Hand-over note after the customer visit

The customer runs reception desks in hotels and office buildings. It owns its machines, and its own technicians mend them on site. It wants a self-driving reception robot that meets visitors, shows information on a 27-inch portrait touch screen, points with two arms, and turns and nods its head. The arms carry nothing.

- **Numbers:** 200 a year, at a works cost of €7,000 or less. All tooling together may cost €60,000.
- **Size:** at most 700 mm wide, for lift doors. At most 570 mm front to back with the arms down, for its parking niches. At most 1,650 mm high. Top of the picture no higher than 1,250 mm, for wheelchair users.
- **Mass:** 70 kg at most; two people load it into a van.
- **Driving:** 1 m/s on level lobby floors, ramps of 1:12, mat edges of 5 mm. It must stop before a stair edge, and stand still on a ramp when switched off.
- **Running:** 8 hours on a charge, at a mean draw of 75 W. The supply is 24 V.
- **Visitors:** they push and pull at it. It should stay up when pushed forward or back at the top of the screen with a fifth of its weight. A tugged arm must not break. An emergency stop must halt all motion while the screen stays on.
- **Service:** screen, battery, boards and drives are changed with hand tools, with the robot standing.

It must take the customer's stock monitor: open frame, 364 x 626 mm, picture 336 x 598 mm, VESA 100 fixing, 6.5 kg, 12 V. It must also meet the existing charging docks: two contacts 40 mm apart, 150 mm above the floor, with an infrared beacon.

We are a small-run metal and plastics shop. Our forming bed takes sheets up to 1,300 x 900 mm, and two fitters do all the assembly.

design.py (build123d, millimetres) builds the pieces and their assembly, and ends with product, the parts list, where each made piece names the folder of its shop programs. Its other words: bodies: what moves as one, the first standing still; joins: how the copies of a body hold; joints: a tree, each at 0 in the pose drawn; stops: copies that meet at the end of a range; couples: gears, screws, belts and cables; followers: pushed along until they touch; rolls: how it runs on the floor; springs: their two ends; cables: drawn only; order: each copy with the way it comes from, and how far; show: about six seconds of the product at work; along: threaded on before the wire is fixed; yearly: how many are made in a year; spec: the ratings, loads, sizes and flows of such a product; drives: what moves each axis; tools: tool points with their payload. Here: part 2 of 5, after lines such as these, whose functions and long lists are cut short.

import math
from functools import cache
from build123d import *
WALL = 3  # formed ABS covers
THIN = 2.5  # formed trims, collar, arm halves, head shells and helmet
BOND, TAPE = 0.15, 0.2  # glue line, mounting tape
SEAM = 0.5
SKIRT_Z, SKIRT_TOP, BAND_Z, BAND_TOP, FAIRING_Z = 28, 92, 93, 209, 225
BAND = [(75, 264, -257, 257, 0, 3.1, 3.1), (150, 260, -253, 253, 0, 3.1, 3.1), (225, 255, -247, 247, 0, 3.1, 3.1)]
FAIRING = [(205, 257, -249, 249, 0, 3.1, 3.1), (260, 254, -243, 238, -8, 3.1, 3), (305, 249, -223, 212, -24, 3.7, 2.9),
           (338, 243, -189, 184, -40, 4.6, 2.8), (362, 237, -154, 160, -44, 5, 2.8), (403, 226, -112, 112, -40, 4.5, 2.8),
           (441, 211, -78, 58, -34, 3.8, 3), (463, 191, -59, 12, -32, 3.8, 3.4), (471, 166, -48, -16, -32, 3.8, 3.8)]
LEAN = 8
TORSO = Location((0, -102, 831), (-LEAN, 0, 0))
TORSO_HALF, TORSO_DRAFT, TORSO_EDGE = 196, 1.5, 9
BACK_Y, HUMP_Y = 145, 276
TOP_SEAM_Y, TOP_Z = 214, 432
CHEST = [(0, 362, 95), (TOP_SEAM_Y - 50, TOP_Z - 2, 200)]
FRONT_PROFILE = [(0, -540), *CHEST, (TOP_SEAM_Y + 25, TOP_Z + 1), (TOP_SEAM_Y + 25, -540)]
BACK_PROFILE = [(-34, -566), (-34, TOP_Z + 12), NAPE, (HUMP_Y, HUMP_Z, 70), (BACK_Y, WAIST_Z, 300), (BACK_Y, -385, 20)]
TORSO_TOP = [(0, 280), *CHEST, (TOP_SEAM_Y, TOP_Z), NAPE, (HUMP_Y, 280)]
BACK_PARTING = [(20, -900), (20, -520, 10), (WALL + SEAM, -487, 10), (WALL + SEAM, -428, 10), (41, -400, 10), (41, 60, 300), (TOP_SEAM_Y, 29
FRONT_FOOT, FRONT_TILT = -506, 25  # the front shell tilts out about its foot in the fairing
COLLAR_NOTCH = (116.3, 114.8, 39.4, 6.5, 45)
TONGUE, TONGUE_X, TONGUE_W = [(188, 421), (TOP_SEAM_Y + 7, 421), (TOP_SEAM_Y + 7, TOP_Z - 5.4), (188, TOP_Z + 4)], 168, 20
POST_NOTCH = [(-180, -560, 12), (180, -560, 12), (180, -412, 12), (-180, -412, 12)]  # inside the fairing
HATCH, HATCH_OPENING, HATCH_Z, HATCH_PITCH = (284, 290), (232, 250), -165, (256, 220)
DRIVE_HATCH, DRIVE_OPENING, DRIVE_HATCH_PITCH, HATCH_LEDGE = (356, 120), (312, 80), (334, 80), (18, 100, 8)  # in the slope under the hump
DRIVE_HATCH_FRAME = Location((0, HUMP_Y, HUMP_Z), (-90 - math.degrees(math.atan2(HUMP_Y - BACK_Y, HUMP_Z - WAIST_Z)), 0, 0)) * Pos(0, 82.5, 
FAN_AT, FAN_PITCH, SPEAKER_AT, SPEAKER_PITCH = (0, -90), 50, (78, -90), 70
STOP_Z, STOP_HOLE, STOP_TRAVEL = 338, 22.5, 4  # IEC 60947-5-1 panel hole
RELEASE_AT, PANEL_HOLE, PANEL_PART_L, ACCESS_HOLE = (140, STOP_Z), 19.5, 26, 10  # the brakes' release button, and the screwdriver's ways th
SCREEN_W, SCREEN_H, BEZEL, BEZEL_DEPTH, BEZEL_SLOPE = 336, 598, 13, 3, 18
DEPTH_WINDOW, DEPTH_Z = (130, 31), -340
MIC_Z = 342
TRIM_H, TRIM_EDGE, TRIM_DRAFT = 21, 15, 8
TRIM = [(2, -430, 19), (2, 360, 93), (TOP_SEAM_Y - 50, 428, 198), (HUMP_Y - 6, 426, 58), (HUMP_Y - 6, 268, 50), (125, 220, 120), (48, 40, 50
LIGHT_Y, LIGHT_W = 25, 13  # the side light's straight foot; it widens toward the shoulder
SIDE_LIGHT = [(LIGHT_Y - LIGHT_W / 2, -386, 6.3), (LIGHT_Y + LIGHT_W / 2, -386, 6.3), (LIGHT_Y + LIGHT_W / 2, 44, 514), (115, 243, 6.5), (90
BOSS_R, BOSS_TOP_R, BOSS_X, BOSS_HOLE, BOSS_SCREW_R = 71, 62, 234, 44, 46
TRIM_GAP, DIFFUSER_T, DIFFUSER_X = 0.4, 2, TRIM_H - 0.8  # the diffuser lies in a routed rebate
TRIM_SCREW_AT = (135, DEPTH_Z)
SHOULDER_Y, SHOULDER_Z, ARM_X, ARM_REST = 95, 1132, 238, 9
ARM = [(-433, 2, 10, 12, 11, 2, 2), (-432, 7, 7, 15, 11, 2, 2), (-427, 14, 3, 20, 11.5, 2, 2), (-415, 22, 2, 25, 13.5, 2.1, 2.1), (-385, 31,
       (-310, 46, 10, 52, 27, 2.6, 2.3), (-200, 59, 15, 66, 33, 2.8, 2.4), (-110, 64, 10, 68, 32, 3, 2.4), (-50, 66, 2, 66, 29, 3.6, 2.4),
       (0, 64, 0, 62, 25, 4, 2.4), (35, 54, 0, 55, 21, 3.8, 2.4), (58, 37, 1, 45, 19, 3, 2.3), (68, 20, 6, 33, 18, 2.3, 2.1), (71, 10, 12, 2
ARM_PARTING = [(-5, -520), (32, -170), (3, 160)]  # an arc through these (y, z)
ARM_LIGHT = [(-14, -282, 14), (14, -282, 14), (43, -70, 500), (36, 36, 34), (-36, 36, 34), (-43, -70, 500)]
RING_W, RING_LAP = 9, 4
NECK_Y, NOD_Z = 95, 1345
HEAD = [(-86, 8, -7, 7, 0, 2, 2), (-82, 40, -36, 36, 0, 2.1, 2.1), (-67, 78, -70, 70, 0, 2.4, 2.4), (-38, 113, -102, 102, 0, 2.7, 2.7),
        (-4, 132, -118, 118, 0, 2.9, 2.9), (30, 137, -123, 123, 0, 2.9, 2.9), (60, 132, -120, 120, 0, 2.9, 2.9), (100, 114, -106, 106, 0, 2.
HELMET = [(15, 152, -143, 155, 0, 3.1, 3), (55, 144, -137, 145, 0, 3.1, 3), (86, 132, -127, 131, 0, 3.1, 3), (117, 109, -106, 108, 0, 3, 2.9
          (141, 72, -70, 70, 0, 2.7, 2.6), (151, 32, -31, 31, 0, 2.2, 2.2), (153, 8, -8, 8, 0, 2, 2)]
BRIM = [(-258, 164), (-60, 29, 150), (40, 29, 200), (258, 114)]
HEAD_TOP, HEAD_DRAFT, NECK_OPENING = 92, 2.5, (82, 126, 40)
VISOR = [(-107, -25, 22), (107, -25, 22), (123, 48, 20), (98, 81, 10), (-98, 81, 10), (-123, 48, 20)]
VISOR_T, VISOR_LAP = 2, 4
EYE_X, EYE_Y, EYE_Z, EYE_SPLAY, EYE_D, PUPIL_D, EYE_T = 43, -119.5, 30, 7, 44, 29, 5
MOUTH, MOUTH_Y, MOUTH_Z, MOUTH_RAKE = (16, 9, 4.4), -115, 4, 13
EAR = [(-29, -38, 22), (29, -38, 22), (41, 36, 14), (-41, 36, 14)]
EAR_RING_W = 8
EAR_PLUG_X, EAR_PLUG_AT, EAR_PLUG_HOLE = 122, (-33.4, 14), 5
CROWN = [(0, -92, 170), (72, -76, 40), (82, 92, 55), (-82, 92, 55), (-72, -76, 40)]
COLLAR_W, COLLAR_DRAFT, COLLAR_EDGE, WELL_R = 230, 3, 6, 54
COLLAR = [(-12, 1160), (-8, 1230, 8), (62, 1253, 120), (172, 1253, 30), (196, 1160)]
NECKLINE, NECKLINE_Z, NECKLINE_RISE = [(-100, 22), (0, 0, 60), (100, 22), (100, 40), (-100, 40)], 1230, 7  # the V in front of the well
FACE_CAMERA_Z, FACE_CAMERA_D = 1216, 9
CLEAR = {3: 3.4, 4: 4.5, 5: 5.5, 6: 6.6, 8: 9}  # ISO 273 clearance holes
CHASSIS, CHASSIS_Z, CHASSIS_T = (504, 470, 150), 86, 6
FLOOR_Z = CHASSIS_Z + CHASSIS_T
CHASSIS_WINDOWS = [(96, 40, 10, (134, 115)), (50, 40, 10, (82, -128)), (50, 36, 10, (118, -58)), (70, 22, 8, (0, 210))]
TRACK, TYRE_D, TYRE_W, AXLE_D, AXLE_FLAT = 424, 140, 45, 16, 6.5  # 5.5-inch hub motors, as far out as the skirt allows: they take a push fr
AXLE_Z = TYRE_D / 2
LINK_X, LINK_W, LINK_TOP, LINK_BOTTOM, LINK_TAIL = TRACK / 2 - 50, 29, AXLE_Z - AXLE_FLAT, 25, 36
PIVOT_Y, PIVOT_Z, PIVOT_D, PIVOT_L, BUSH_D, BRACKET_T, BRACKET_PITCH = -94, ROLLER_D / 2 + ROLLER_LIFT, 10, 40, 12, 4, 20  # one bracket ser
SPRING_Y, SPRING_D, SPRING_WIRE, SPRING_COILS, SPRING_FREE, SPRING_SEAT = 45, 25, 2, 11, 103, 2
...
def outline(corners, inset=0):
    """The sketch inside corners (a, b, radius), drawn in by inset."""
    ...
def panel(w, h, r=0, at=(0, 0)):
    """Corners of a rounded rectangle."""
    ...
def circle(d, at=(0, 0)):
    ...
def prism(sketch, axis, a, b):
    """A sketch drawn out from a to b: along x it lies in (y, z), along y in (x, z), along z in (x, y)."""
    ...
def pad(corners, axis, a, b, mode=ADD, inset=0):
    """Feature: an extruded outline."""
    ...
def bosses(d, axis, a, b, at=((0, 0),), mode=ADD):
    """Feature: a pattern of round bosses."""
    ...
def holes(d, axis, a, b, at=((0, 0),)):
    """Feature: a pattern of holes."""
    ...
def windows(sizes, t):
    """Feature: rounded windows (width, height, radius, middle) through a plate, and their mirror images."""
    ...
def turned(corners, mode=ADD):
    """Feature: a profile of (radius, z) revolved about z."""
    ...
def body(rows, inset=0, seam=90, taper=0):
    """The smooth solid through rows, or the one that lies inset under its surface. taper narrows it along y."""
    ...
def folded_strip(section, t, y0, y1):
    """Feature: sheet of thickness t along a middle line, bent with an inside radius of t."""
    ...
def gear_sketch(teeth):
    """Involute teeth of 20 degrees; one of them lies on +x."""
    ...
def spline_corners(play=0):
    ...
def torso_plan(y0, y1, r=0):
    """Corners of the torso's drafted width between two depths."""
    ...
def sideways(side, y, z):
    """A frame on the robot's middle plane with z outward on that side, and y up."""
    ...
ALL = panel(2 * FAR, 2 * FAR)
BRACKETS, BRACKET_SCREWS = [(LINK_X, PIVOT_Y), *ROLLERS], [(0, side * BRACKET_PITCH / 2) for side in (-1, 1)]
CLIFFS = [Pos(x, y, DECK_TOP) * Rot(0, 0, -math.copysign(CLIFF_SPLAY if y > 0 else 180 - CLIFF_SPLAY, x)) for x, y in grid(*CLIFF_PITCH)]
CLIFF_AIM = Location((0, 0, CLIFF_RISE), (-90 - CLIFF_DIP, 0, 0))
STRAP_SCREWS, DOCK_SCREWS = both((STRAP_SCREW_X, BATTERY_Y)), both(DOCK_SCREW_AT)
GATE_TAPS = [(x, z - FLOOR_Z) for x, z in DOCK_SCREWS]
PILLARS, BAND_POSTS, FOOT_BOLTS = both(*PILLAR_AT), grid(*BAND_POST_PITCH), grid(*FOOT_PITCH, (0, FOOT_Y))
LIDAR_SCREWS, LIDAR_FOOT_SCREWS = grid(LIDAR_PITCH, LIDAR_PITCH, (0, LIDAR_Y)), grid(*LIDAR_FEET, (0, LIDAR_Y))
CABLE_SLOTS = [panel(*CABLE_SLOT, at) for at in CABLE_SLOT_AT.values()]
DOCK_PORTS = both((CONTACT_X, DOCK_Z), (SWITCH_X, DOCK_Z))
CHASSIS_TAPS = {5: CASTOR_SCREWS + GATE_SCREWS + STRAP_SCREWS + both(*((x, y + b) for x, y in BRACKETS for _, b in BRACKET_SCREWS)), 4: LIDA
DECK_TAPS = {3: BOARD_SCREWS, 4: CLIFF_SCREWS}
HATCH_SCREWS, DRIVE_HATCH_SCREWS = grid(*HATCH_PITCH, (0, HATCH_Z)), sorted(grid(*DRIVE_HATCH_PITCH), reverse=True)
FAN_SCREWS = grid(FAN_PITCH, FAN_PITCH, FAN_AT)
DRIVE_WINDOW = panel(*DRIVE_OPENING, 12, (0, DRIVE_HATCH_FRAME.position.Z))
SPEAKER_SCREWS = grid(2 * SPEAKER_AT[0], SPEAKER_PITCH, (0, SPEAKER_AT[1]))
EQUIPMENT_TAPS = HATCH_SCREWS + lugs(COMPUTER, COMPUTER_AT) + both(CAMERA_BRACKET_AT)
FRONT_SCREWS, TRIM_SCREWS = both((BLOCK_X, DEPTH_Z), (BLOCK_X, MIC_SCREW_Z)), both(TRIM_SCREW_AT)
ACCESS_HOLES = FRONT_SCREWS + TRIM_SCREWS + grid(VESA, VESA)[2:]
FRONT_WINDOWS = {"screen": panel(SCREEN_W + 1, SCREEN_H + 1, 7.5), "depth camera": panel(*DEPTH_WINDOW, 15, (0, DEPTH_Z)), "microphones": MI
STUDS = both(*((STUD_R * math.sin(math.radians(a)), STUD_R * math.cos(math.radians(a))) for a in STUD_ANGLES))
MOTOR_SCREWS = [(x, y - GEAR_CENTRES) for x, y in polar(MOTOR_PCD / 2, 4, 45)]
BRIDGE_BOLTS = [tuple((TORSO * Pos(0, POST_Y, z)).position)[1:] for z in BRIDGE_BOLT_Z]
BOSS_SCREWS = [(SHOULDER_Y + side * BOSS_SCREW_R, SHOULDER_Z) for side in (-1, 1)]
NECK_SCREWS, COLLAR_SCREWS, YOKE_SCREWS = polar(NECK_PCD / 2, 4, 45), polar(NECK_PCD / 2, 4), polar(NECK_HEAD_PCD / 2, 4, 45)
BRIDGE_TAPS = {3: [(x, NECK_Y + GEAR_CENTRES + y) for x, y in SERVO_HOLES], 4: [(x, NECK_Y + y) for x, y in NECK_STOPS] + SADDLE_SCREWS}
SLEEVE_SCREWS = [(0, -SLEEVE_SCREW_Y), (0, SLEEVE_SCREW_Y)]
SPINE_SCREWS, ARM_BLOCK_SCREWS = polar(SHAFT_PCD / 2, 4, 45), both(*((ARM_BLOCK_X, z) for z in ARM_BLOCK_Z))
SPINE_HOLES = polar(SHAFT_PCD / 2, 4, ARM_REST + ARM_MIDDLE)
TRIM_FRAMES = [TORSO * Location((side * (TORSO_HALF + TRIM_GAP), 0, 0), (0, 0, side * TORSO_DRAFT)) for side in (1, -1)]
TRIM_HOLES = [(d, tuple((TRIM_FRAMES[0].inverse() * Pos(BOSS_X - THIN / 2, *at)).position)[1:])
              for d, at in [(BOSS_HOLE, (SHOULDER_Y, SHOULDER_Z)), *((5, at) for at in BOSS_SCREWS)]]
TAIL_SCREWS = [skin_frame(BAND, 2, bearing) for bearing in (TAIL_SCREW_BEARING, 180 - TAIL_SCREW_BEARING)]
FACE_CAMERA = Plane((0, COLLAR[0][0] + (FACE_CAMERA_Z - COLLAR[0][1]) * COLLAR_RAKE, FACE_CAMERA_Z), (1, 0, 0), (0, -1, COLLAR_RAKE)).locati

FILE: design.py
def make_fairing_bracket(side=1):
    """Bonded into the fairing and screwed to the frame's foot"""
    (_, y0), (_, y1) = FAIRING_SCREWS
    lug = FOOT_TOP + FAIRING_LUG
    with BuildPart() as part:
        pad([(FAIRING_HEEL, FOOT_TOP), (270, FOOT_TOP), (270, FOOT_TOP + 60), (230, FOOT_TOP + 60), (230, lug, 25), (FAIRING_HEEL, lug)], "y", y0 - 14, y1 + 14)
        add(body(FAIRING, WALL + BOND), mode=KEEP)
        holes(5, "z", 0, FAR, FAIRING_SCREWS)
        if side < 0:
            mirror(about=Plane.YZ, mode=Mode.REPLACE)
    return part.part


def make_fairing_rest(side):
    """Bonded into the fairing's nose (-1) or tail (1), and stands on the deck"""
    with BuildPart() as part:
        pad(panel(70, 60, 0, (0, side * (FAIRING_REST_Y + 30))), "z", DECK_TOP, DECK_TOP + 35)
        add(body(FAIRING, WALL + BOND, 180 + 90 * side), mode=KEEP)
    return part.part


def make_dock_block():
    """Insulator for the charging contacts, the main switch and the charger socket. It is screwed to the battery gate, and stays there when the rear cover comes off"""
    with BuildPart() as part:
        pad(panel(2 * SWITCH_X + 40, 66, 8, (0, DOCK_Z - 13)), "y", DOCK_BACK, DOCK_Y)
        add(body(BAND, WALL + DOCK_PLAY, 270), mode=KEEP)
        with Locations(*TAIL_SCREWS):  # the rear cover is screwed to these two pads
            bosses(14, "z", -WALL - 4, -WALL - BOND)
            holes(5, "z", -30, 0)
        bosses(DOCK_HOLE - 2 * DOCK_PLAY, "y", DOCK_BACK, DOCK_Y, DOCK_PORTS[:2])
        for at in DOCK_PORTS[:2]:
            pad(panel(DOCK_HOLE, CONTACT_FLATS + 0.3, 0, at), "y", DOCK_Y - CONTACT_SUNK, FAR, CUT)
        holes(CONTACT_SHANK + 0.4, "y", 0, FAR, DOCK_PORTS[:2])
        holes(PANEL_HOLE, "y", 0, FAR, DOCK_PORTS[2:])
        holes(DOCK_HOLE, "y", SWITCH_Y, FAR, DOCK_PORTS[2:])
        holes(5, "y", 0, FAR, DOCK_SCREWS)
        holes(9, "y", DOCK_SCREW_Y, FAR, DOCK_SCREWS)
    return part.part


# ======== Covers of the torso
def front_body(inset=0):
    """The chest with the screen's sunken bezel, wider than it is trimmed."""
    with BuildPart() as part:
        pad(FRONT_PROFILE, "x", -TORSO_HALF - 30, TORSO_HALF + 30, inset=inset)
        bezel = outline(panel(SCREEN_W + 2 * BEZEL, SCREEN_H + 2 * BEZEL, BEZEL), -inset * tan(BEZEL_SLOPE / 2))
        extrude(Pos(0, inset, 0) * (Plane.XZ * bezel), BEZEL_DEPTH, dir=(0, 1, 0), taper=90 - BEZEL_SLOPE, mode=CUT)
    return part.part


def collar_notch():
    wide, narrow, floor, corner, draft = COLLAR_NOTCH
    top = CHEST[1][1]
    side = [(wide, MIC_Z), (wide, top - draft), (narrow, top), (narrow, FAR)]
    with BuildPart() as part:
        pad(side + [(-x, z) for x, z in side[::-1]], "y", floor, HUMP_Y)
        pad([(-wide, floor, corner), (wide, floor, corner), (wide, HUMP_Y), (-wide, HUMP_Y)], "z", MIC_Z, FAR, KEEP)
    return part.part


def make_front_shell():
    with BuildPart() as part:
        add(front_body())
        pad(panel(2 * TORSO_HALF, 2 * (TOP_SEAM_Y - SEAM)), "z", FRONT_FOOT, FAR, KEEP)
        add(front_body(WALL), mode=CUT)
        pad(torso_plan(-10, HUMP_Y), "z", -FAR, FAR, KEEP)
        for window in FRONT_WINDOWS.values():
            pad(window, "y", -1, 40, CUT)
        add(collar_notch(), mode=CUT)
    return part.part


def make_bezel_rail():
    """Bonded on edge behind the bezel, and screwed to the display's side with the gasket pressed; its slots let the shell grow with heat"""
    end = BEZEL_RAIL_L / 2
    with BuildPart() as part:
        with BuildSketch():
            add(outline([(WALL + BOND, -end), (BEZEL_RAIL_Y, -end, 8), (BEZEL_RAIL_Y, end, 8), (WALL + BOND, end)]))
            with Locations(*BEZEL_SCREWS):
                SlotOverall(7, 5, rotation=90, mode=CUT)
        extrude(amount=BEZEL_RAIL_T)
    return part.part


def make_shell_tongue():
    """Bonded under a shoulder of the front shell; it slips under the back shell's rim, and holds the shoulder down on its saddle"""
    with BuildPart() as part:
        pad(TONGUE, "x", -TONGUE_W / 2, TONGUE_W / 2)
        pad(FRONT_PROFILE, "x", -FAR, FAR, KEEP, WALL + BOND)
    return part.part


def back_body(inset=0):
    with BuildPart() as part:
        pad(BACK_PROFILE, "x", -FAR, FAR, inset=inset)
        pad(torso_plan(-60, HUMP_Y + 20), "z", -FAR, FAR, KEEP, inset)
        sides = part.faces().sort_by(Axis.X)
        fillet([e for e in sides[0].edges() + sides[-1].edges() if e.center().Y > 0], TORSO_EDGE - inset)
    return part.part


def back_bed(drop=0):
    """All that lies in front of the back shell's rim."""
    return prism(outline([*BACK_PARTING, (-60, 900), (-60, -900)], drop), "x", -FAR, FAR)


def make_back_shell():
    with BuildPart() as part:
        add(back_body())
        add(back_bed(), mode=CUT)
        add(back_body(WALL), mode=CUT)
        pad(POST_NOTCH, "y", 0, FAR, CUT)
        pad(panel(*HATCH_OPENING, 12, (0, HATCH_Z)), "y", 0, FAR, CUT)
        holes(5, "y", 0, FAR, HATCH_SCREWS + both(STAY_AT))
        holes(STOP_HOLE, "y", 0, FAR, [(0, STOP_Z)])
        holes(PANEL_HOLE, "y", 0, FAR, [RELEASE_AT])
        holes(ACCESS_HOLE, "y", 0, FAR, ACCESS_HOLES)
        pad(DRIVE_WINDOW, "y", 0, FAR, CUT)
        with Locations(DRIVE_HATCH_FRAME):
            holes(5, "z", -2 * WALL, WALL, DRIVE_HATCH_SCREWS)
    return part.part


def make_drive_hatch():
    """Lays open the shoulder drives, the turn servo and the stop button's plug"""
    with BuildPart() as part:
        pad(panel(*DRIVE_HATCH, 14), "z", 0, WALL)
        holes(5, "z", 0, WALL, DRIVE_HATCH_SCREWS)
    return part.part


def make_hatch_ledge():
    """Bonded into the back shell; the drive hatch is screwed to it"""
    w, length, t = HATCH_LEDGE
    with BuildPart() as part:
        pad(panel(w, length, 3), "z", -t, 0)
        holes(5, "z", -t, 0, [(0, y) for _, y in DRIVE_HATCH_SCREWS[:2]])
    return part.part


def make_saddle():
    """Stands on the bridge, under the collar's side, the shoulder of the front shell and the edge of the back shell"""
    (front, *_), (back, *_), screws = CHEEK[0], CHEEK[-1], [(0, y) for y in SADDLE_SCREW_Y]
    with BuildPart() as part:
        pad([(front, BRIDGE_Z), (back, BRIDGE_Z), (back + 40, BRIDGE_Z + 28), (back + 40, BRIDGE_Z + 60), (front, BRIDGE_Z + 60)], "x", -SADDLE_W / 2, SADDLE_W / 2)
        add(TORSO * prism(outline(TORSO_TOP, WALL + 0.3), "x", -FAR, FAR), mode=KEEP)
        pad(panel(SADDLE_W - 14, 54, 5, (0, sum(SADDLE_SCREW_Y) / 2)), "z", BRIDGE_Z, BRIDGE_Z + 60, CUT)
        holes(CLEAR[4], "z", BRIDGE_Z, BRIDGE_Z + 60, screws)
        holes(9, "z", BRIDGE_Z + SADDLE_FLOOR, BRIDGE_Z + 60, screws)
    return part.part


def make_hatch():
    """Service hatch with the air inlet, the fan's outlet and two loudspeaker grilles"""
    with BuildPart() as part:
        with BuildSketch():
            with Locations((0, HATCH_Z)):
                RectangleRounded(*HATCH, 18)
            with Locations(FAN_AT), GridLocations(0, 8, 1, 5):
                SlotOverall(50, 4, mode=CUT)
            with Locations(*both(SPEAKER_AT)), GridLocations(0, 8, 1, 6):
                SlotOverall(40, 4, mode=CUT)
            with Locations((0, HATCH_Z - 90)), GridLocations(70, 8, 3, 5):
                SlotOverall(60, 4, mode=CUT)
        extrude(amount=WALL)
        holes(5, "z", 0, WALL, HATCH_SCREWS)
        holes(CLEAR[4], "z", 0, WALL, FAN_SCREWS + SPEAKER_SCREWS)
    return part.part


@cache
def trim_body(inset=0):
    """The left trim with its shoulder boss; x is outward, and the body reaches below its rim at x = 0."""
    below, root = 8, BOSS_X - 27
    with BuildPart() as part:
        loft([Plane.YZ.offset(x) * outline(TRIM, x * tan(TRIM_DRAFT) + inset) for x in (-below, TRIM_H - inset)], ruled=True)
        fillet(part.faces().sort_by(Axis.X)[-1].edges(), TRIM_EDGE - inset)
        boss = outline([(0, root), (BOSS_R - inset, root), (BOSS_TOP_R - 0.7 * inset, BOSS_X - inset, 8 - inset), (0, BOSS_X - inset)])
        add(TRIM_FRAMES[0].inverse() * sideways(1, SHOULDER_Y, SHOULDER_Z) * Solid.revolve(Plane.XZ * boss, 360, Axis.Z))
    return part.part


def make_side_trim(side=1):
    with BuildPart() as part:
        add(trim_body())
        pad(ALL, "x", -20, 0, CUT)
        add(trim_body(THIN), mode=CUT)
        pad(SIDE_LIGHT, "x", 10, 60, CUT, RING_LAP)
        pad(SIDE_LIGHT, "x", DIFFUSER_X, 60, CUT, -BOND)
        for d, at in TRIM_HOLES:
            holes(d, "x", 10, 60, [at])
        if side < 0:
            mirror(about=Plane.YZ, mode=Mode.REPLACE)
    return part.part


def make_trim_block():
    """Bonded into the trim's leg. It reaches in under the display, and is screwed to the equipment plate from behind"""
    x, front, back = TRIM_SCREW_AT[0], LIGHT_Y - 13, LIGHT_Y + 13
    with BuildPart() as part:
        pad(panel(back - front, 24, 0, (LIGHT_Y, 0)), "x", TORSO_HALF, BOSS_X)
        add(Pos(0, 0, -TRIM_SCREW_AT[1]) * TORSO.inverse() * TRIM_FRAMES[0] * trim_body(THIN + BOND), mode=KEEP)
        pad([(TORSO_HALF, front), (TORSO_HALF, back), (x + 12, back, 3), (x + 12, RAIL_FRONT), (x - 12, RAIL_FRONT), (x - 12, LIGHT_Y, 6)], "z", -12, 12)
        holes(5, "y", RAIL_FRONT - 9, RAIL_Y, [(x, 0)])
    return part.part


def make_side_diffuser():
    """Taped into the trim's rebate, which it laps all round; the LED strip on its back lies in the trim's slot."""
    with BuildPart() as part:
        pad(SIDE_LIGHT, "z", 0, DIFFUSER_T)
    return part.part


def make_depth_window():
    with BuildPart() as part:
        pad(FRONT_WINDOWS["depth camera"], "z", 0, WALL, inset=BOND)
    return part.part


def make_screen_gasket():
    with BuildPart() as part:
        with BuildSketch():
            RectangleRounded(SCREEN_W + 20, SCREEN_H + 20, 10)
            RectangleRounded(SCREEN_W + 3, SCREEN_H + 3, 4, mode=CUT)
        extrude(amount=GASKET_T)
    return part.part


def make_camera_block():
    """Bonded behind the depth window: it shades the camera and takes the front shell's lower screws"""
    with BuildPart() as part:
        pad(panel(2 * BLOCK_X + 20, 40, 6, (0, DEPTH_Z)), "y", WALL, WALL + 3)
        pad(panel(106, 36, 4, (0, DEPTH_Z)), "y", WALL, RAIL_FRONT - 16)
        bosses(14, "y", WALL, RAIL_FRONT, both((BLOCK_X, DEPTH_Z)))
        pad(panel(2 * BLOCK_X, 3, 0, (0, DEPTH_Z)), "y", WALL, RAIL_FRONT - 16)
        pad(panel(100, 30, 2, (0, DEPTH_Z)), "y", 0, RAIL_Y, CUT)
        pad(panel(100, 20, 0, (0, DEPTH_Z + 20)), "y", WALL + 3, RAIL_Y, CUT)
        holes(5, "y", RAIL_FRONT - 9, RAIL_Y, both((BLOCK_X, DEPTH_Z)))
    return part.part


def make_camera_bracket():
    """Tilts the depth camera toward the floor; its x is the torso's y"""
    with BuildPart() as part:
        folded_strip(CAMERA_SECTION, CAMERA_BRACKET_T, -29, 29)
        holes(CLEAR[4], "x", 0, FAR, both(CAMERA_BRACKET_AT))
        with Locations(Rot(0, 0, -90) * CAMERA_FRAME):
            holes(CLEAR[3], "z", -CAMERA_BRACKET_T - 1, 1, both((CAMERA_PITCH / 2, 0)))
    return part.part


def make_microphone_block():
    """Bonded behind the slot: it holds the microphone bar and takes the front shell's upper screws"""
    with BuildPart() as part:
        pad(panel(2 * BLOCK_X + 18, 28, 5, (0, MIC_Z - 2)), "y", 0, RAIL_FRONT)
        pad(FRONT_PROFILE, "x", -FAR, FAR, KEEP, WALL + BOND)
        pad(FRONT_WINDOWS["microphones"], "y", 0, RAIL_Y, CUT)
        pad(panel(122, 18, 1, (0, MIC_Z + 2.5)), "y", 0, MIC_Y - 2.5, CUT)
        pad(panel(122, 13, 1, (0, MIC_Z)), "y", MIC_Y, RAIL_Y, CUT)
        holes(5, "y", RAIL_FRONT - 9, RAIL_Y, both((BLOCK_X, MIC_SCREW_Z)))
    return part.part


def collar_bed():
    """What the collar stands on: the saddles, down in the front shell's notch, and then the back shell's rim."""
    rim = TOP_Z + WALL + 0.6
    return TORSO * prism(outline([(-120, 150), (-120, 312), CHEST[1], (TOP_SEAM_Y - 11, TOP_Z - 0.4, 6), (TOP_SEAM_Y - 2, rim, 15), (400, rim - 9), (400, 150)], WALL), "x", -FAR, FAR)


def collar_body(inset=0):
    low, high = COLLAR[0][1] - 10, COLLAR[2][1] + 10
    wide, narrow = (COLLAR_W / 2 - (z - FACE_CAMERA_Z) * tan(COLLAR_DRAFT) for z in (low, high))
    floor = NECK_TOP + THIN - inset
    well = outline([(0, floor), (WELL_R + 0.4 * inset, floor, 4 + inset), (WELL_R + 0.4 * inset + 25, floor + 25), (0, floor + 25)])
    with BuildPart() as part:
        pad(COLLAR, "x", -FAR, FAR, inset=inset)
        pad([(-wide, low), (wide, low), (narrow, high), (-narrow, high)], "y", -FAR, FAR, KEEP, inset)
        sides = part.faces().sort_by(Axis.X)
        fillet([e for e in sides[0].edges() + sides[-1].edges() if e.center().Z > low + 20], COLLAR_EDGE - inset)
        add(Pos(0, NECK_Y, 0) * Solid.revolve(Plane.XZ * well, 360, Axis.Z), mode=CUT)
        with Locations(Location((0, 0, NECKLINE_Z), (NECKLINE_RISE, 0, 0))):
            pad(NECKLINE, "y", -20, NECK_Y, CUT, -inset)
    return part.part


def make_collar():
    with BuildPart() as part:
        add(collar_body())
        add(collar_bed(), mode=CUT)
        add(collar_body(THIN), mode=CUT)
        with Locations((0, NECK_Y, NECK_TOP)):
            holes(NECK_HEAD + 2, "z", -1, 5)
            holes(CLEAR[3], "z", -1, 5, COLLAR_SCREWS)
        add(FACE_CAMERA * prism(circle(FACE_CAMERA_D), "z", -4, 2), mode=CUT)
    return part.part


# ======== Arms
def arm_body(inset=0, side=1):
    """The arm's solid, with its seam on the half that isn't used."""
    return body(ARM, inset, 180 + 90 * side)


def arm_bed(side):
    """All that lies beyond the parting of the outer (1) or inner (-1) half."""
    with BuildSketch() as sketch:
        with BuildLine():
            arc = ThreePointArc(*((y + side * BOND / 2, z) for y, z in ARM_PARTING))
            Polyline(arc @ 1, (30 - 90 * side, (arc @ 1).Y), (30 - 90 * side, (arc @ 0).Y), arc @ 0)
        make_face()
    return prism(sketch.face(), "x", -200, 200)


def make_arm_shell(side=1):
    with BuildPart() as part:
        add(arm_body(0, side))
        add(arm_bed(side), mode=CUT)
        add(arm_body(THIN, side), mode=CUT)
        if side > 0:
            pad(ARM_LIGHT, "y", 0, 90, CUT, RING_LAP)
        else:
            holes(ARM_HOLE, "y", -5, 15)
    return part.part


def light_ring(skin, corners, axis, span, width, proud, floor, ledge):
    """Features: a raised ring on a sculpted skin, with a ledge inside for its inlay."""
    add(skin(-proud) & prism(outline(corners), axis, *span))
    add(skin(floor), mode=CUT)
    add(prism(outline(corners, width), axis, *span) - skin(ledge), mode=CUT)
    pad(corners, axis, *span, CUT, width + 3)


def make_arm_light_ring():
    span = (35, 90)
    with BuildPart() as part:
        light_ring(arm_body, ARM_LIGHT, "y", span, RING_W, 1.8, THIN, 0.6)
        rebate = prism(outline(ARM_LIGHT, -2) - outline(ARM_LIGHT, RING_LAP + 0.3), "y", *span)
        add(rebate & arm_body(-BOND), mode=CUT)
    return part.part


def make_arm_inlay():
    """Taped cover, peeled off to reach the spine's screws."""
    with BuildPart() as part:
        add(arm_body(-1.8) & prism(outline(ARM_LIGHT, RING_W + 0.3), "y", 35, 90))
        add(arm_body(0.6 - BOND), mode=CUT)
    return part.part


def make_arm_block(z, slot):
    """Bonded into the arm's inner half, and sets the outer half to it; the spine is screwed to it"""
    with BuildPart() as part:
        pad(panel(160, 84), "z", z - 6, z + 6)
        add(arm_body(THIN + BOND, -1), mode=KEEP)
        pad(panel(slot, 20, 0, (0, z)), "y", SPINE_Y, 90, CUT)
        holes(2.3, "y", SPINE_Y - 8.5, 90, both((ARM_BLOCK_X, z)))
    return part.part


def make_arm_spine():
    """Turned over for the right arm"""
    end = ARM_BLOCK_Z[1] - 10
    with BuildPart() as part:
        pad([(-16, end, 6), (16, end, 6), (29, 27, 25), (-29, 27, 25)], "z", 0, SPINE_T)
        holes(12, "z", 0, SPINE_T)
        holes(CLEAR[4], "z", 0, SPINE_T, SPINE_HOLES)
        holes(CLEAR[3], "z", 0, SPINE_T, ARM_BLOCK_SCREWS)
    return part.part


# ======== Head
def head_body(inset=0, side=-1):
    """The head's solid, drafted toward the face (-1) or the rear (1)."""
    return body(HEAD, inset, 180 + 90 * side, side * tan(HEAD_DRAFT) / HEAD[5][1])


def make_head_shell(side=-1):
    with BuildPart() as part:
        add(head_body(0, side))
        pad(panel(FAR, 2 * HEAD_TOP), "y", side * SEAM / 2, side * FAR, KEEP)
        add(head_body(THIN, side), mode=CUT)
        pad(panel(*NECK_OPENING), "z", -FAR, 0, CUT)
        holes(EAR_PLUG_HOLE, "x", 0, -side * FAR, [(-side * EAR_PLUG_AT[0], EAR_PLUG_AT[1])])
        if side < 0:
            pad(VISOR, "y", -FAR, 0, CUT)
    return part.part


def make_visor():
    with BuildPart() as part:
        add(head_body(THIN + BOND))
        pad(VISOR, "y", -FAR, 0, KEEP, -VISOR_LAP)
        add(head_body(THIN + BOND + VISOR_T), mode=CUT)
        holes(EYE_D, "y", -FAR, 0, both((EYE_X, EYE_Z)))
        pad(panel(*MOUTH, (0, MOUTH_Z)), "y", -FAR, 0, CUT)
    return part.part


def make_eye_ring():
    with BuildPart() as part:
        bosses(EYE_D - 2 * BOND, "z", 0, EYE_T)
        holes(PUPIL_D, "z", 0, EYE_T)
    return part.part


def brim_bed():
    """All that lies under the helmet's brim."""
    return prism(outline([*BRIM, (BRIM[-1][0], -60), (BRIM[0][0], -60)]), "x", -300, 300)


def make_helmet():
    with BuildPart() as part:
        add(body(HELMET))
        add(brim_bed(), mode=CUT)
        add(body(HELMET, THIN), mode=CUT)
        holes(9, "z", 100, 200, grid(*HELMET_POST_PITCH))
    return part.part


def make_crown():
    """Taped cover, peeled off to reach the helmet's screws."""
    with BuildPart() as part:
        add(body(HELMET, -1.8))
        pad(CROWN, "z", 100, 200, KEEP)
        add(body(HELMET, -TAPE), mode=CUT)
    return part.part


def ear_track(width):
    """A band along the middle of the ear ring."""
    return prism(outline(EAR, (EAR_RING_W - width) / 2) - outline(EAR, (EAR_RING_W + width) / 2), "x", 90, 160)


def make_ear_ring():
    """Grooved from behind for its LED strip."""
    with BuildPart() as part:
        light_ring(head_body, EAR, "x", (90, 160), EAR_RING_W, 3.5, -BOND, -1.8)
        add(ear_track(5) & head_body(-1.8), mode=CUT)
        split(bisect_by=Plane.XZ)
        mirror(about=Plane.XZ)
    return part.part


def make_ear_cap():
    with BuildPart() as part:
        add(head_body(-4.2) & prism(outline(EAR, EAR_RING_W + 0.3), "x", 90, 160))
        add(head_body(-1.8 - BOND), mode=CUT)
        split(bisect_by=Plane.XZ)
        mirror(about=Plane.XZ)
    return part.part


def make_shell_block(hand=1):
    """Bonded into a head shell and screwed to the head deck"""
    x, y = SHELL_SCREW_PITCH[0] / 2, -SHELL_SCREW_PITCH[1] / 2
    with BuildPart() as part:
        pad(panel(48, 22, 3, (x + 17, y)), "z", HEAD_DECK_TOP, HEAD_DECK_TOP + SHELL_BLOCK_H)
        add(head_body(THIN + BOND), mode=KEEP)
        holes(3.8, "z", 0, FAR, [(x, y)])
        if hand < 0:
            mirror(about=Plane.YZ, mode=Mode.REPLACE)
    return part.part


def make_helmet_block():
    """A frame bonded under the helmet's top, with a post under each corner"""
    z = HEAD_DECK_TOP + HELMET_POST_L
    with BuildPart() as part:
        pad(panel(*(pitch + HELMET_BLOCK_W for pitch in HELMET_POST_PITCH), 8), "z", z, 200)
        pad(panel(*(pitch - HELMET_BLOCK_W for pitch in HELMET_POST_PITCH), 8), "z", z, 200, CUT)
        add(body(HELMET, THIN + BOND), mode=KEEP)
        holes(CLEAR[4], "z", 0, 200, grid(*HELMET_POST_PITCH))
        holes(9, "z", z + 4, 200, grid(*HELMET_POST_PITCH))
    return part.part


# ======== Chassis and running gear
def make_chassis():
    t = CHASSIS_T
    with BuildPart() as part:
        with BuildSketch():
            RectangleRounded(*CHASSIS)
            with Locations((0, BATTERY_Y)):  # the battery slides on the ledges beside this window
                RectangleRounded(BATTERY[0] - 44, BATTERY[1] - 24, 20, mode=CUT)
            with Locations((0, LIDAR_Y + 20)):  # the screwdriver's way to the scanner's screws
                RectangleRounded(84, 110, 12, mode=CUT)
            with Locations(*both((TRACK / 2, 0))):
                RectangleRounded(TYRE_W + 9, TYRE_D + 10, 8, mode=CUT)
            with Locations(*both((LINK_X, 0))):
                RectangleRounded(94, CLAMP_L + 10, 8, mode=CUT)
            with Locations(*both((LINK_X, SPRING_Y))):
                SlotOverall(21, 9, rotation=90, mode=CUT)
        extrude(amount=t)
        windows(CHASSIS_WINDOWS, t)
        holes(CLEAR[6], "z", 0, t, PILLARS)
        holes(CLEAR[5], "z", 0, t, BAND_POSTS)
        for size, at in CHASSIS_TAPS.items():
            holes(size, "z", 0, t, at)
    return part.part


def make_deck():
    with BuildPart() as part:
        pad(panel(*DECK), "z", 0, DECK_T)
        for slot in CABLE_SLOTS:
            pad(slot, "z", 0, DECK_T, CUT)
        holes(CLEAR[6], "z", 0, DECK_T, PILLARS)
        holes(CLEAR[8], "z", 0, DECK_T, FOOT_BOLTS)
        with Locations(*CLIFFS):
            pad(panel(*CLIFF_NOTCH), "z", -DECK_TOP, 0, CUT)
        for size, at in DECK_TAPS.items():
            holes(size, "z", 0, DECK_T, at)
    return part.part


def make_post(d, length, thread):
    """A round spacer, tapped at both ends."""
    with BuildPart() as part:
        bosses(d, "z", 0, length)
        chamfer(part.edges().filter_by(GeomType.CIRCLE), 0.5)
        holes(thread, "z", 0, 2.5 * thread)
        holes(thread, "z", length - 2.5 * thread, length)
    return part.part


PILLAR, BAND_POST, BACK_STAY = (PILLAR_D, DECK_Z - FLOOR_Z, 6), (BAND_POST_D, LINER_Z - FLOOR_Z, 5), (STAY_D, HUMP_Y - WALL - RAIL_Y, 4)
BAND_SHOULDER = BAND_TOP - WALL - FLOOR_Z
BAND_SPIGOT = [(BAND_SPIGOT_D / 2 - 0.5, BAND_POST[1]), (BAND_SPIGOT_D / 2, BAND_POST[1] - 0.5), (BAND_SPIGOT_D / 2, BAND_SHOULDER),
               (BAND_POST_D / 2 - 1, BAND_SHOULDER), (BAND_POST_D / 2 + 0.5, BAND_SHOULDER - 1.5)]


def make_pillar():
    return make_post(*PILLAR)


def make_band_post():
    with BuildPart() as part:
        add(make_post(*BAND_POST))
        turned([*BAND_SPIGOT, (BAND_SPIGOT[-1][0], BAND_POST[1])], CUT)
    return part.part

def make_back_stay():
    return make_post(*BACK_STAY)


def make_swing_link():
    with BuildPart() as part:
        pad(LINK, "x", -LINK_W / 2, LINK_W / 2)
        holes(BUSH_D, "x", -LINK_W, LINK_W, [(PIVOT_Y, PIVOT_Z)])
        chamfer(part.edges().filter_by(GeomType.CIRCLE).filter_by(lambda e: abs(e.radius - BUSH_D / 2) < 0.01), 0.3)
        holes(5, "z", LINK_TOP - 12, LINK_TOP, grid(*CLAMP_PITCH))
        holes(6, "z", LINK_BOTTOM, LINK_TAIL, [(0, SPRING_Y)])
    return part.part


def clamp_profile():
    """The axle lies with its flat on the link, and the clamp's roof presses on it before the feet touch."""
    half, slot, foot, roof = CLAMP_L / 2, AXLE_D / 2 + 0.1, LINK_TOP + CLAMP_GAP, AXLE_Z + AXLE_D / 2
    right = [(slot, roof, 7.5), (slot, foot, 0.5), (half, foot, 0.5), (half, foot + CLAMP_H, 2)]
    return right + [(-y, z, r) for y, z, r in right[::-1]]


def make_axle_clamp():
    with BuildPart() as part:
        pad(clamp_profile(), "x", -LINK_W / 2, LINK_W / 2)
        holes(CLEAR[5], "z", 0, FAR, grid(*CLAMP_PITCH))
    return part.part


def make_pivot_bracket():
    with BuildPart() as part:
        folded_strip(BRACKET_SECTION, BRACKET_T, -BRACKET_W / 2, BRACKET_W / 2)
        holes(PIVOT_D, "x", -FAR, FAR, [(0, PIVOT_Z)])
        holes(CLEAR[5], "z", PIVOT_Z, FAR, BRACKET_SCREWS)
    return part.part


GUIDE = [(4.1, 0), (SPRING_D / 2, 0), (SPRING_D / 2, SPRING_SEAT), (9, SPRING_SEAT), (8, GUIDE_L), (4.1, GUIDE_L)]


def make_spring_guide():
    """The spring's seat and guide, and the link's bump stop."""
    with BuildPart() as part:
        turned(GUIDE)
    return part.part


def make_ring(outside, bore, length):
    with BuildPart() as part:
        bosses(outside, "z", 0, length)
        holes(bore, "z", 0, length)
    return part.part


def make_wheel_spring():
    return make_ring(SPRING_D, SPRING_D - 2 * SPRING_WIRE, SPRING_FITTED)


def make_battery_stop():
    with BuildPart() as part:
        folded_strip(BATTERY_STOP_SECTION, GATE_T, -GATE_W / 2, GATE_W / 2)
        holes(CLEAR[5], "z", 0, GATE_T, GATE_HOLES)
    return part.part


def make_battery_gate():
    """Shuts the battery in, and takes the dock's push. With the rear cover and the gate off, the battery slides out backward."""
    with BuildPart() as part:
        folded_strip(GATE_SECTION, GATE_T, -GATE_W / 2, GATE_W / 2)
        holes(6, "z", 0, GATE_T, GATE_HOLES)
        holes(4, "x", GATE_L / 2, FAR, GATE_TAPS)
    return part.part


def make_battery_strap():
    with BuildPart() as part:
        folded_strip(STRAP_SECTION, STRAP_T, BATTERY_Y - STRAP_W / 2, BATTERY_Y + STRAP_W / 2)
        holes(6, "z", FLOOR_Z, FAR, STRAP_SCREWS)
    return part.part


def make_lidar_bracket():
    with BuildPart() as part:
        folded_strip(LIDAR_SECTION, LIDAR_T, LIDAR_Y - 35, LIDAR_Y + 35)
        holes(CLEAR[3], "z", 0, FAR, LIDAR_SCREWS)
        holes(5, "z", 0, FAR, LIDAR_FOOT_SCREWS)
    return part.part


def make_cliff_bracket():
    with BuildPart() as part:
        folded_strip(CLIFF_SECTION, CLIFF_BRACKET_T, *CLIFF_BRACKET_Y)
        holes(CLEAR[4], "z", 0, CLIFF_BRACKET_T, CLIFF_FEET)
        with Locations(CLIFF_AIM):
            holes(CLEAR[3], "x", 0, FAR, CLIFF_HOLES)
    return part.part


STUD_ROOT = CONTACT_SHOULDER - DOCK_Y
STUD_TIP = STUD_ROOT - CONTACT_STUD
CONTACT = [(0, STUD_TIP), (2, STUD_TIP), (2.5, STUD_TIP + 0.5), (2.5, STUD_ROOT), (CONTACT_SHANK / 2 - 0.3, STUD_ROOT), (CONTACT_SHANK / 2, STUD_ROOT + 0.3),
           (CONTACT_SHANK / 2, -CONTACT_SUNK), (CONTACT_D / 2, -CONTACT_SUNK), (CONTACT_D / 2, 2), (CONTACT_D / 2 - 1, 3), (0, 3)]


def make_charging_contact():
    """Its head lies with two flats in the dock block. The nut clamps washer, ring terminal and spring washer on its shoulder, with no plastic between."""
    with BuildPart() as part:
        turned(CONTACT)
        pad(panel(FAR, CONTACT_FLATS), "z", -FAR, FAR, KEEP)
    return part.part


# ======== Welded torso frame
def make_frame_foot():
    with BuildPart() as part:
        pad(FOOT_END + [(-x, y, r) for x, y, r in FOOT_END[::-1]], "z", 0, FOOT_T)
        pad(CABLE_SLOTS[0], "z", 0, FOOT_T, CUT)
        holes(CLEAR[8], "z", 0, FOOT_T, FOOT_BOLTS)
        holes(16, "z", 0, FOOT_T, PILLARS[:2])
        holes(4, "z", 0, FOOT_T, both(*FAIRING_SCREWS))
    return part.part


def square_tube(z0, z1):
    """Feature: the frame's tube along z."""
    extrude(Pos(0, 0, z0) * (outline(panel(TUBE, TUBE, TUBE_R)) - outline(panel(TUBE, TUBE, TUBE_R), TUBE_WALL)), z1 - z0, dir=(0, 0, 1))


def make_frame_post():
    with BuildPart() as part:
        square_tube(POST_BOTTOM - 10, POST_TOP)
        split(bisect_by=Plane((0, 0, POST_BOTTOM), z_dir=(0, -tan(LEAN), 1)))
        holes(POST_SLEEVE[0] + 0.1, "x", -TUBE, TUBE, [(0, z) for z in BRIDGE_BOLT_Z])
    return part.part


def make_frame_brace():
    with BuildPart() as part:
        square_tube(-TUBE, BRACE_L + TUBE)
        split(bisect_by=Plane((0, 0, 0), z_dir=(0, tan(BRACE_TILT), 1)))
        split(bisect_by=Plane((0, 0, BRACE_L), z_dir=(0, tan(90 - BRACE_ANGLE), -1)))
        holes(BRACE_VENT, "y", -TUBE, 0, [(0, BRACE_L / 2)])  # lets the air out in welding
    return part.part


def make_brace_pad():
    """Screwed through the deck into a pillar; turned over for the right side."""
    with BuildPart() as part:
        pad(panel(*BRACE_PAD), "z", 0, FOOT_T)
        holes(7, "z", 0, FOOT_T, PILLAR_AT[2:])
    return part.part


def make_post_sleeve():
    """Welded through the post, so that the bridge's bolts don't crush it."""
    return make_ring(*POST_SLEEVE)


def make_equipment_plate():
    """Carries the display, the computer, the depth camera and the hatch."""
    with BuildPart() as part:
        pad(panel(RAIL_W, 444, 6, (0, -155)), "z", 0, RAIL_T)
        windows(PLATE_WINDOWS, RAIL_T)
        holes(CLEAR[4], "z", 0, RAIL_T, grid(VESA, VESA))
        holes(5, "z", 0, RAIL_T, FRONT_SCREWS[:2] + TRIM_SCREWS)
        holes(14, "z", 0, RAIL_T, [CAMERA_LEAD])
        holes(4, "z", 0, RAIL_T, EQUIPMENT_TAPS)
    return part.part


def make_upper_rail():
    with BuildPart() as part:
        pad(panel(RAIL_W, 46, 6, (0, MIC_Z + 1)), "z", 0, RAIL_T)
        pad(panel(2 * STAY_AT[0] - 30, 24, 8, (0, MIC_Z + 27)), "z", 0, RAIL_T, CUT)
        holes(5, "z", 0, RAIL_T, FRONT_SCREWS[2:])
        holes(CLEAR[4], "z", 0, RAIL_T, both(STAY_AT))
        holes(14, "z", 0, RAIL_T, [(MIC_LEAD_X, MIC_Z)])
    return part.part


def make_bridge_shim():
    """Slid in between post and cheek; chosen from 0.5, 1 and 1.5 to suit the weldment."""
    low, high = BRIDGE_BOLT_Z
    with BuildPart() as part:
        pad(panel(TUBE, high - low + 24, 4, (POST_Y, (low + high) / 2)), "z", 0, BRIDGE_SHIM_T)
        holes(8, "z", 0, BRIDGE_SHIM_T, [(POST_Y, z) for z in BRIDGE_BOLT_Z])
    return part.part


def make_shoulder_bridge():
    top = (BRIDGE_Z - BRIDGE_T, BRIDGE_Z)
    with BuildPart() as part:
        folded_strip(BRIDGE_SECTION, BRIDGE_T, -50, 200)
        pad(CHEEK, "x", -FAR, FAR, KEEP)
        holes(7, "x", -FAR, FAR, BRIDGE_BOLTS)
        holes(4, "x", -FAR, FAR, BOSS_SCREWS)
        with Locations((0, SHOULDER_Y, SHOULDER_Z)):
            holes(HOUSING_PILOT + 0.2, "x", -FAR, FAR)
            holes(JOURNAL_D + 3, "x", -FAR, FAR, PINION_AXIS)
            holes(CLEAR[4], "x", -FAR, FAR, STUDS)
        with Locations((0, NECK_Y, 0)):
            holes(NECK_PILOT + 0.2, "z", *top)
            holes(CLEAR[4], "z", *top, NECK_SCREWS)
        for size, at in BRIDGE_TAPS.items():
            holes(size, "z", *top, at)
    return part.part


# ======== Shoulder and neck drives
def bearing_bore(bearing, z0, z1, upper_fit=SEAT_FIT):
    """(radius, z) from z1 down to z0 through two seats, each with a lead-in and a shoulder for the outer ring."""
    upper, r, w = (bearing[2] - upper_fit) / 2, (bearing[2] - SEAT_FIT) / 2, bearing[3]
    return [(upper + 0.5, z1), (upper, z1 - 0.5), (upper, z1 - w), (r - 1.5, z1 - w), (r - 1.5, z0 + w), (r, z0 + w), (r, z0 + 0.5), (r + 0.5, z0)]


SHOULDER_HOUSING = [(HOUSING_PILOT / 2 - 0.5, HOUSING_IN), (HOUSING_PILOT / 2, HOUSING_IN + 0.5), (HOUSING_PILOT / 2, CHEEK_OUT), (HOUSING_FLANGE / 2, CHEEK_OUT),
                    (HOUSING_FLANGE / 2, CHEEK_OUT + HOUSING_FLANGE_T), (HOUSING_D / 2, CHEEK_OUT + HOUSING_FLANGE_T), (HOUSING_D / 2, DOG_END - 1), (HOUSING_D / 2 - 1, DOG_END)]
SHOULDER_BORE = [((B6001[2] - SEAT_FIT) / 2 + 0.5, DOG_END), *bearing_bore(B6001, HOUSING_IN, HOUSING_OUT)]
SHOULDER_SHAFT = [(4.5, SHAFT_END), (5, SHAFT_END + 0.5), (5, SHAFT_THREAD[0]), (5.3, SHAFT_THREAD[0]), (B6001[0] / 2, SHAFT_THREAD[0] + 0.7), (B6001[0] / 2, HOUSING_OUT),
                  (8, HOUSING_OUT), (8, HOUSING_OUT + 1), (SHAFT_FLANGE / 2, HOUSING_OUT + 1), (SHAFT_FLANGE / 2, SHAFT_FACE), (5.9, SHAFT_FACE), (5.9, SHAFT_FACE + 1.5), (5.4, SHAFT_FACE + 2)]
NECK_HOUSING = [(NECK_PILOT / 2 - 0.5, NECK_BOTTOM), (NECK_PILOT / 2, NECK_BOTTOM + 0.5), (NECK_PILOT / 2, BRIDGE_Z), (NECK_D / 2, BRIDGE_Z), (NECK_D / 2, NECK_TOP - 0.5), (NECK_D / 2 - 0.5, NECK_TOP)]
NECK_SEATS = bearing_bore(B6805, NECK_BOTTOM, NECK_TOP, SLIDING_SEAT_FIT)
NECK_SHAFT = [(NECK_JOURNAL / 2 - 0.5, NECK_WHEEL_Z), (NECK_JOURNAL / 2, NECK_WHEEL_Z + 0.5), (NECK_JOURNAL / 2, NECK_TOP - B6805[3] - 2), (NECK_SEAT / 2, NECK_TOP - B6805[3]),
              (NECK_SEAT / 2, NECK_TOP), (14, NECK_TOP), (14, YOKE_Z - 16), (NECK_HEAD / 2, YOKE_Z - 16), (NECK_HEAD / 2, YOKE_Z)]
SHOULDER_SPACER, SHOULDER_SHIM = (16, 12.2, HOUSING_OUT - HOUSING_IN - 2 * B6001[3]), (16, 12.2, SHIM_T)
NECK_SPACER = (28, 25.2, NECK_BOTTOM - NECK_WHEEL_Z - NECK_HUB - GEAR_W)
NECK_BEARING_SPACER = (*NECK_SPACER[:2], NECK_TOP - NECK_BOTTOM - 2 * B6805[3])


def make_shoulder_housing():
    with BuildPart() as part:
        turned(SHOULDER_HOUSING + SHOULDER_BORE)
        pad(panel(60, 40, 0, (0, DOG_FLAT - 20)), "z", HOUSING_OUT, FAR, CUT)
        holes(4, "z", 0, FAR, STUDS)
        holes(JOURNAL_D + 2, "z", 0, FAR, PINION_AXIS)
    return part.part


def make_shoulder_shaft():
    """Hollow for the arm's lead; two flats key the clutch plates and the magnet's hub, two more meet the housing's dog, and the end is threaded M12 x 1."""
    with BuildPart() as part:
        turned([*SHOULDER_SHAFT, (SHAFT_BORE / 2, SHAFT_FACE + 2), (SHAFT_BORE / 2, SHAFT_END)])
        for side in (1, -1):
            pad(panel(20, 4, 0, (0, side * (SHAFT_FLAT + 2))), "z", SHAFT_END, FLAT_END, CUT)
        for at in ((0, DOG_FLAT + 20), (DOG_FLAT + 20, 0)):
            pad(panel(40, 40, 0, at), "z", HOUSING_OUT, LUG_END, CUT)
        holes(4, "z", SHAFT_FACE - 8, FAR, SPINE_SCREWS)
    return part.part


def make_shoulder_spacer():
    return make_ring(*SHOULDER_SPACER)


def make_shoulder_shim():
    return make_ring(*SHOULDER_SHIM)


def key_hole():
    """The sketch of the hole that fits the shoulder shaft's two flats."""
    return circle(B6001[0] + 2 * KEY_PLAY) & outline(panel(20, 2 * SHAFT_FLAT + KEY_PLAY))


def make_clutch_plate(finger=False):
    """Broached for the shaft's flats. With its finger it is the stop plate, which meets a rubber buffer just before the dog takes the load."""
    with BuildPart() as part:
        with BuildSketch() as sketch:
            Circle(CLUTCH_D / 2)
            if finger:
                with Locations(Rot(0, 0, 45) * Pos(STUD_R - 12, 0)):
                    SlotOverall(34, 10)
                fillet(sketch.vertices().filter_by(lambda v: abs(math.hypot(v.X, v.Y) - CLUTCH_D / 2) < 0.01 and v.Y > 1), 3)
        extrude(amount=CLUTCH_T)
        extrude(key_hole(), CLUTCH_T, dir=(0, 0, 1), mode=CUT)
    return part.part


def make_stop_plate():
    return make_clutch_plate(finger=True)


def make_shoulder_wheel():
    """Runs free on the shaft between the two friction linings."""
    with BuildPart() as part:
        extrude(gear_sketch(WHEEL_TEETH), GEAR_W, dir=(0, 0, 1))
        holes(B6001[0] + 0.03, "z", 0, GEAR_W)
    return part.part


JOURNAL_R, PINION_L = (JOURNAL_D - JOURNAL_PLAY) / 2, PINION_HUB + GEAR_W + 2
JOURNAL = [(JOURNAL_R + 1, PINION_L), (JOURNAL_R, PINION_L + 1), (JOURNAL_R, JOURNAL_END - PINION_AT - 0.8), (JOURNAL_R - 0.8, JOURNAL_END - PINION_AT)]


def make_shoulder_pinion():
    """Borne on both sides of its teeth: by the gearmotor's shaft, and by its own journal."""
    with BuildPart() as part:
        bosses(PINION_HUB_D, "z", 0, PINION_HUB)
        extrude(Pos(0, 0, PINION_HUB) * gear_sketch(PINION_TEETH), GEAR_W + 2, dir=(0, 0, 1))
        turned([(0, PINION_L), *JOURNAL, (0, JOURNAL[-1][1])])
        holes(MOTOR_SHAFT, "z", 0, PINION_BORE_L)
        holes(MOTOR_SHAFT - 0.3, "z", 0, PINION_BORE_L + 1)
        holes(4, "x", 0, FAR, [(0, PINION_SCREW)])
    return part.part


def make_motor_plate():
    t = MOTOR_PLATE_T
    with BuildPart() as part:
        pad([(-20, -GEAR_CENTRES - 22, 10), (20, -GEAR_CENTRES - 22, 10), (35, -18, 20), (35, 23, 7), (-35, 23, 7), (-35, -18, 20)], "z", 0, t)
        holes(MOTOR_PILOT + 0.1, "z", 0, t, PINION_AXIS)
        holes(CLEAR[3], "z", 0, t, MOTOR_SCREWS)
        holes(CLEAR[4], "z", 0, t, STUDS)
        holes(9, "z", 0, t)
        holes(3, "z", 0, t, ENCODER_HOLES)
    return part.part


def make_neck_housing():
    with BuildPart() as part:
        turned(NECK_HOUSING + NECK_SEATS)
        holes(4, "z", BRIDGE_Z, BRIDGE_Z + 10, NECK_SCREWS)
        holes(3, "z", NECK_TOP - 8, NECK_TOP, COLLAR_SCREWS)
    return part.part


def make_neck_shaft():
    with BuildPart() as part:
        turned([*NECK_SHAFT, (NECK_BORE / 2, YOKE_Z), (NECK_BORE / 2, NECK_WHEEL_Z)])
        holes(NECK_PIN, "y", -FAR, 0, [(0, NECK_PIN_Z)])
        holes(4, "z", YOKE_Z - 10, YOKE_Z, YOKE_SCREWS)
    return part.part


def make_neck_spacer():
    return make_ring(*NECK_SPACER)


def make_neck_bearing_spacer():
    return make_ring(*NECK_BEARING_SPACER)


def make_neck_wheel():
    """Pinned through one wall of the shaft, which leaves the bore free for the head's plug; the pin's long end meets a buffer just past each end of the range."""
    with BuildPart() as part:
        bosses(NECK_HUB_D, "z", 0, NECK_HUB)
        extrude(Pos(0, 0, NECK_HUB) * gear_sketch(WHEEL_TEETH), GEAR_W, dir=(0, 0, 1))
        holes(NECK_WHEEL_BORE, "z", 0, FAR)
        holes(NECK_PIN, "y", -FAR, 0, [(0, NECK_HUB / 2)])
    return part.part


def make_neck_pinion():
    """Broached for the 25T servo spline, and held on it by the centre screw."""
    with BuildPart() as part:
        extrude(gear_sketch(PINION_TEETH), GEAR_W + 1.5, dir=(0, 0, 1))
        pad(spline_corners(), "z", 0, FAR, CUT)
    return part.part


def guard_body(inset=0):
    """A barrel about the nod axis, in the sleeve's frame."""
    end = NECK_GUARD[-1][0] + 2 * inset
    half = [*NECK_GUARD[:-1], (end, NECK_GUARD[-1][1] - inset / 2, 0), (end, 30 - 2 * inset, 0)]
    profile = outline([(x, -r, blend) for x, r, blend in half] + [(-x, -r, blend) for x, r, blend in half[::-1]], inset)
    angle = NECK_GUARD_ANGLE + inset
    return Location((0, 0, NOD_Z - YOKE_Z), (-angle, 0, 0)) * Solid.revolve(Plane.XZ * profile, 2 * angle, Axis.X)


def make_neck_sleeve():
    """Its barrel keeps the head's opening shut to a gap of 2 mm through the whole nod."""
    with BuildPart() as part:
        add(guard_body())
        add(guard_body(NECK_GUARD_T), mode=CUT)
        holes(73, "z", -FAR, FAR)
        turned([(NECK_HEAD / 2 + 0.3, 0), (38, 0), (38, -32, 12), (49.2, -47), (49.2, -48), (47, -48), (35.6, -32.8, 14.4), (35.6, -3), (NECK_HEAD / 2 + 0.3, -3)])
        bosses(8, "z", -12, 0, SLEEVE_SCREWS)
        holes(2.3, "z", -12, 0, SLEEVE_SCREWS)
    return part.part


def make_yoke():
    base = (YOKE_BASE, YOKE_BASE + YOKE_T)
    with BuildPart() as part:
        folded_strip(YOKE_SECTION, YOKE_T, -34, 34)
        pad([(-34, YOKE_BASE), (34, YOKE_BASE), (34, YOKE_BASE + 20), (9, NOD_STOP_Z + 11), (-9, NOD_STOP_Z + 11), (-34, YOKE_BASE + 20)], "x", -FAR, FAR, KEEP)
        holes(NECK_BORE, "z", *base)
        holes(CLEAR[4], "z", *base, YOKE_SCREWS)
        holes(CLEAR[3], "z", *base, SLEEVE_SCREWS)
        pad(panel(20.6, 40.6, 0.5, (0, -10)), "x", 0, FAR, CUT)
        holes(3, "x", 0, FAR, [(y, -x) for x, y in SERVO_HOLES])
        holes(NOD_PIVOT_HOLE, "x", -FAR, 0)
        holes(CLEAR[4], "x", -FAR, 0, [(0, NOD_STOP_Z)])
    return part.part
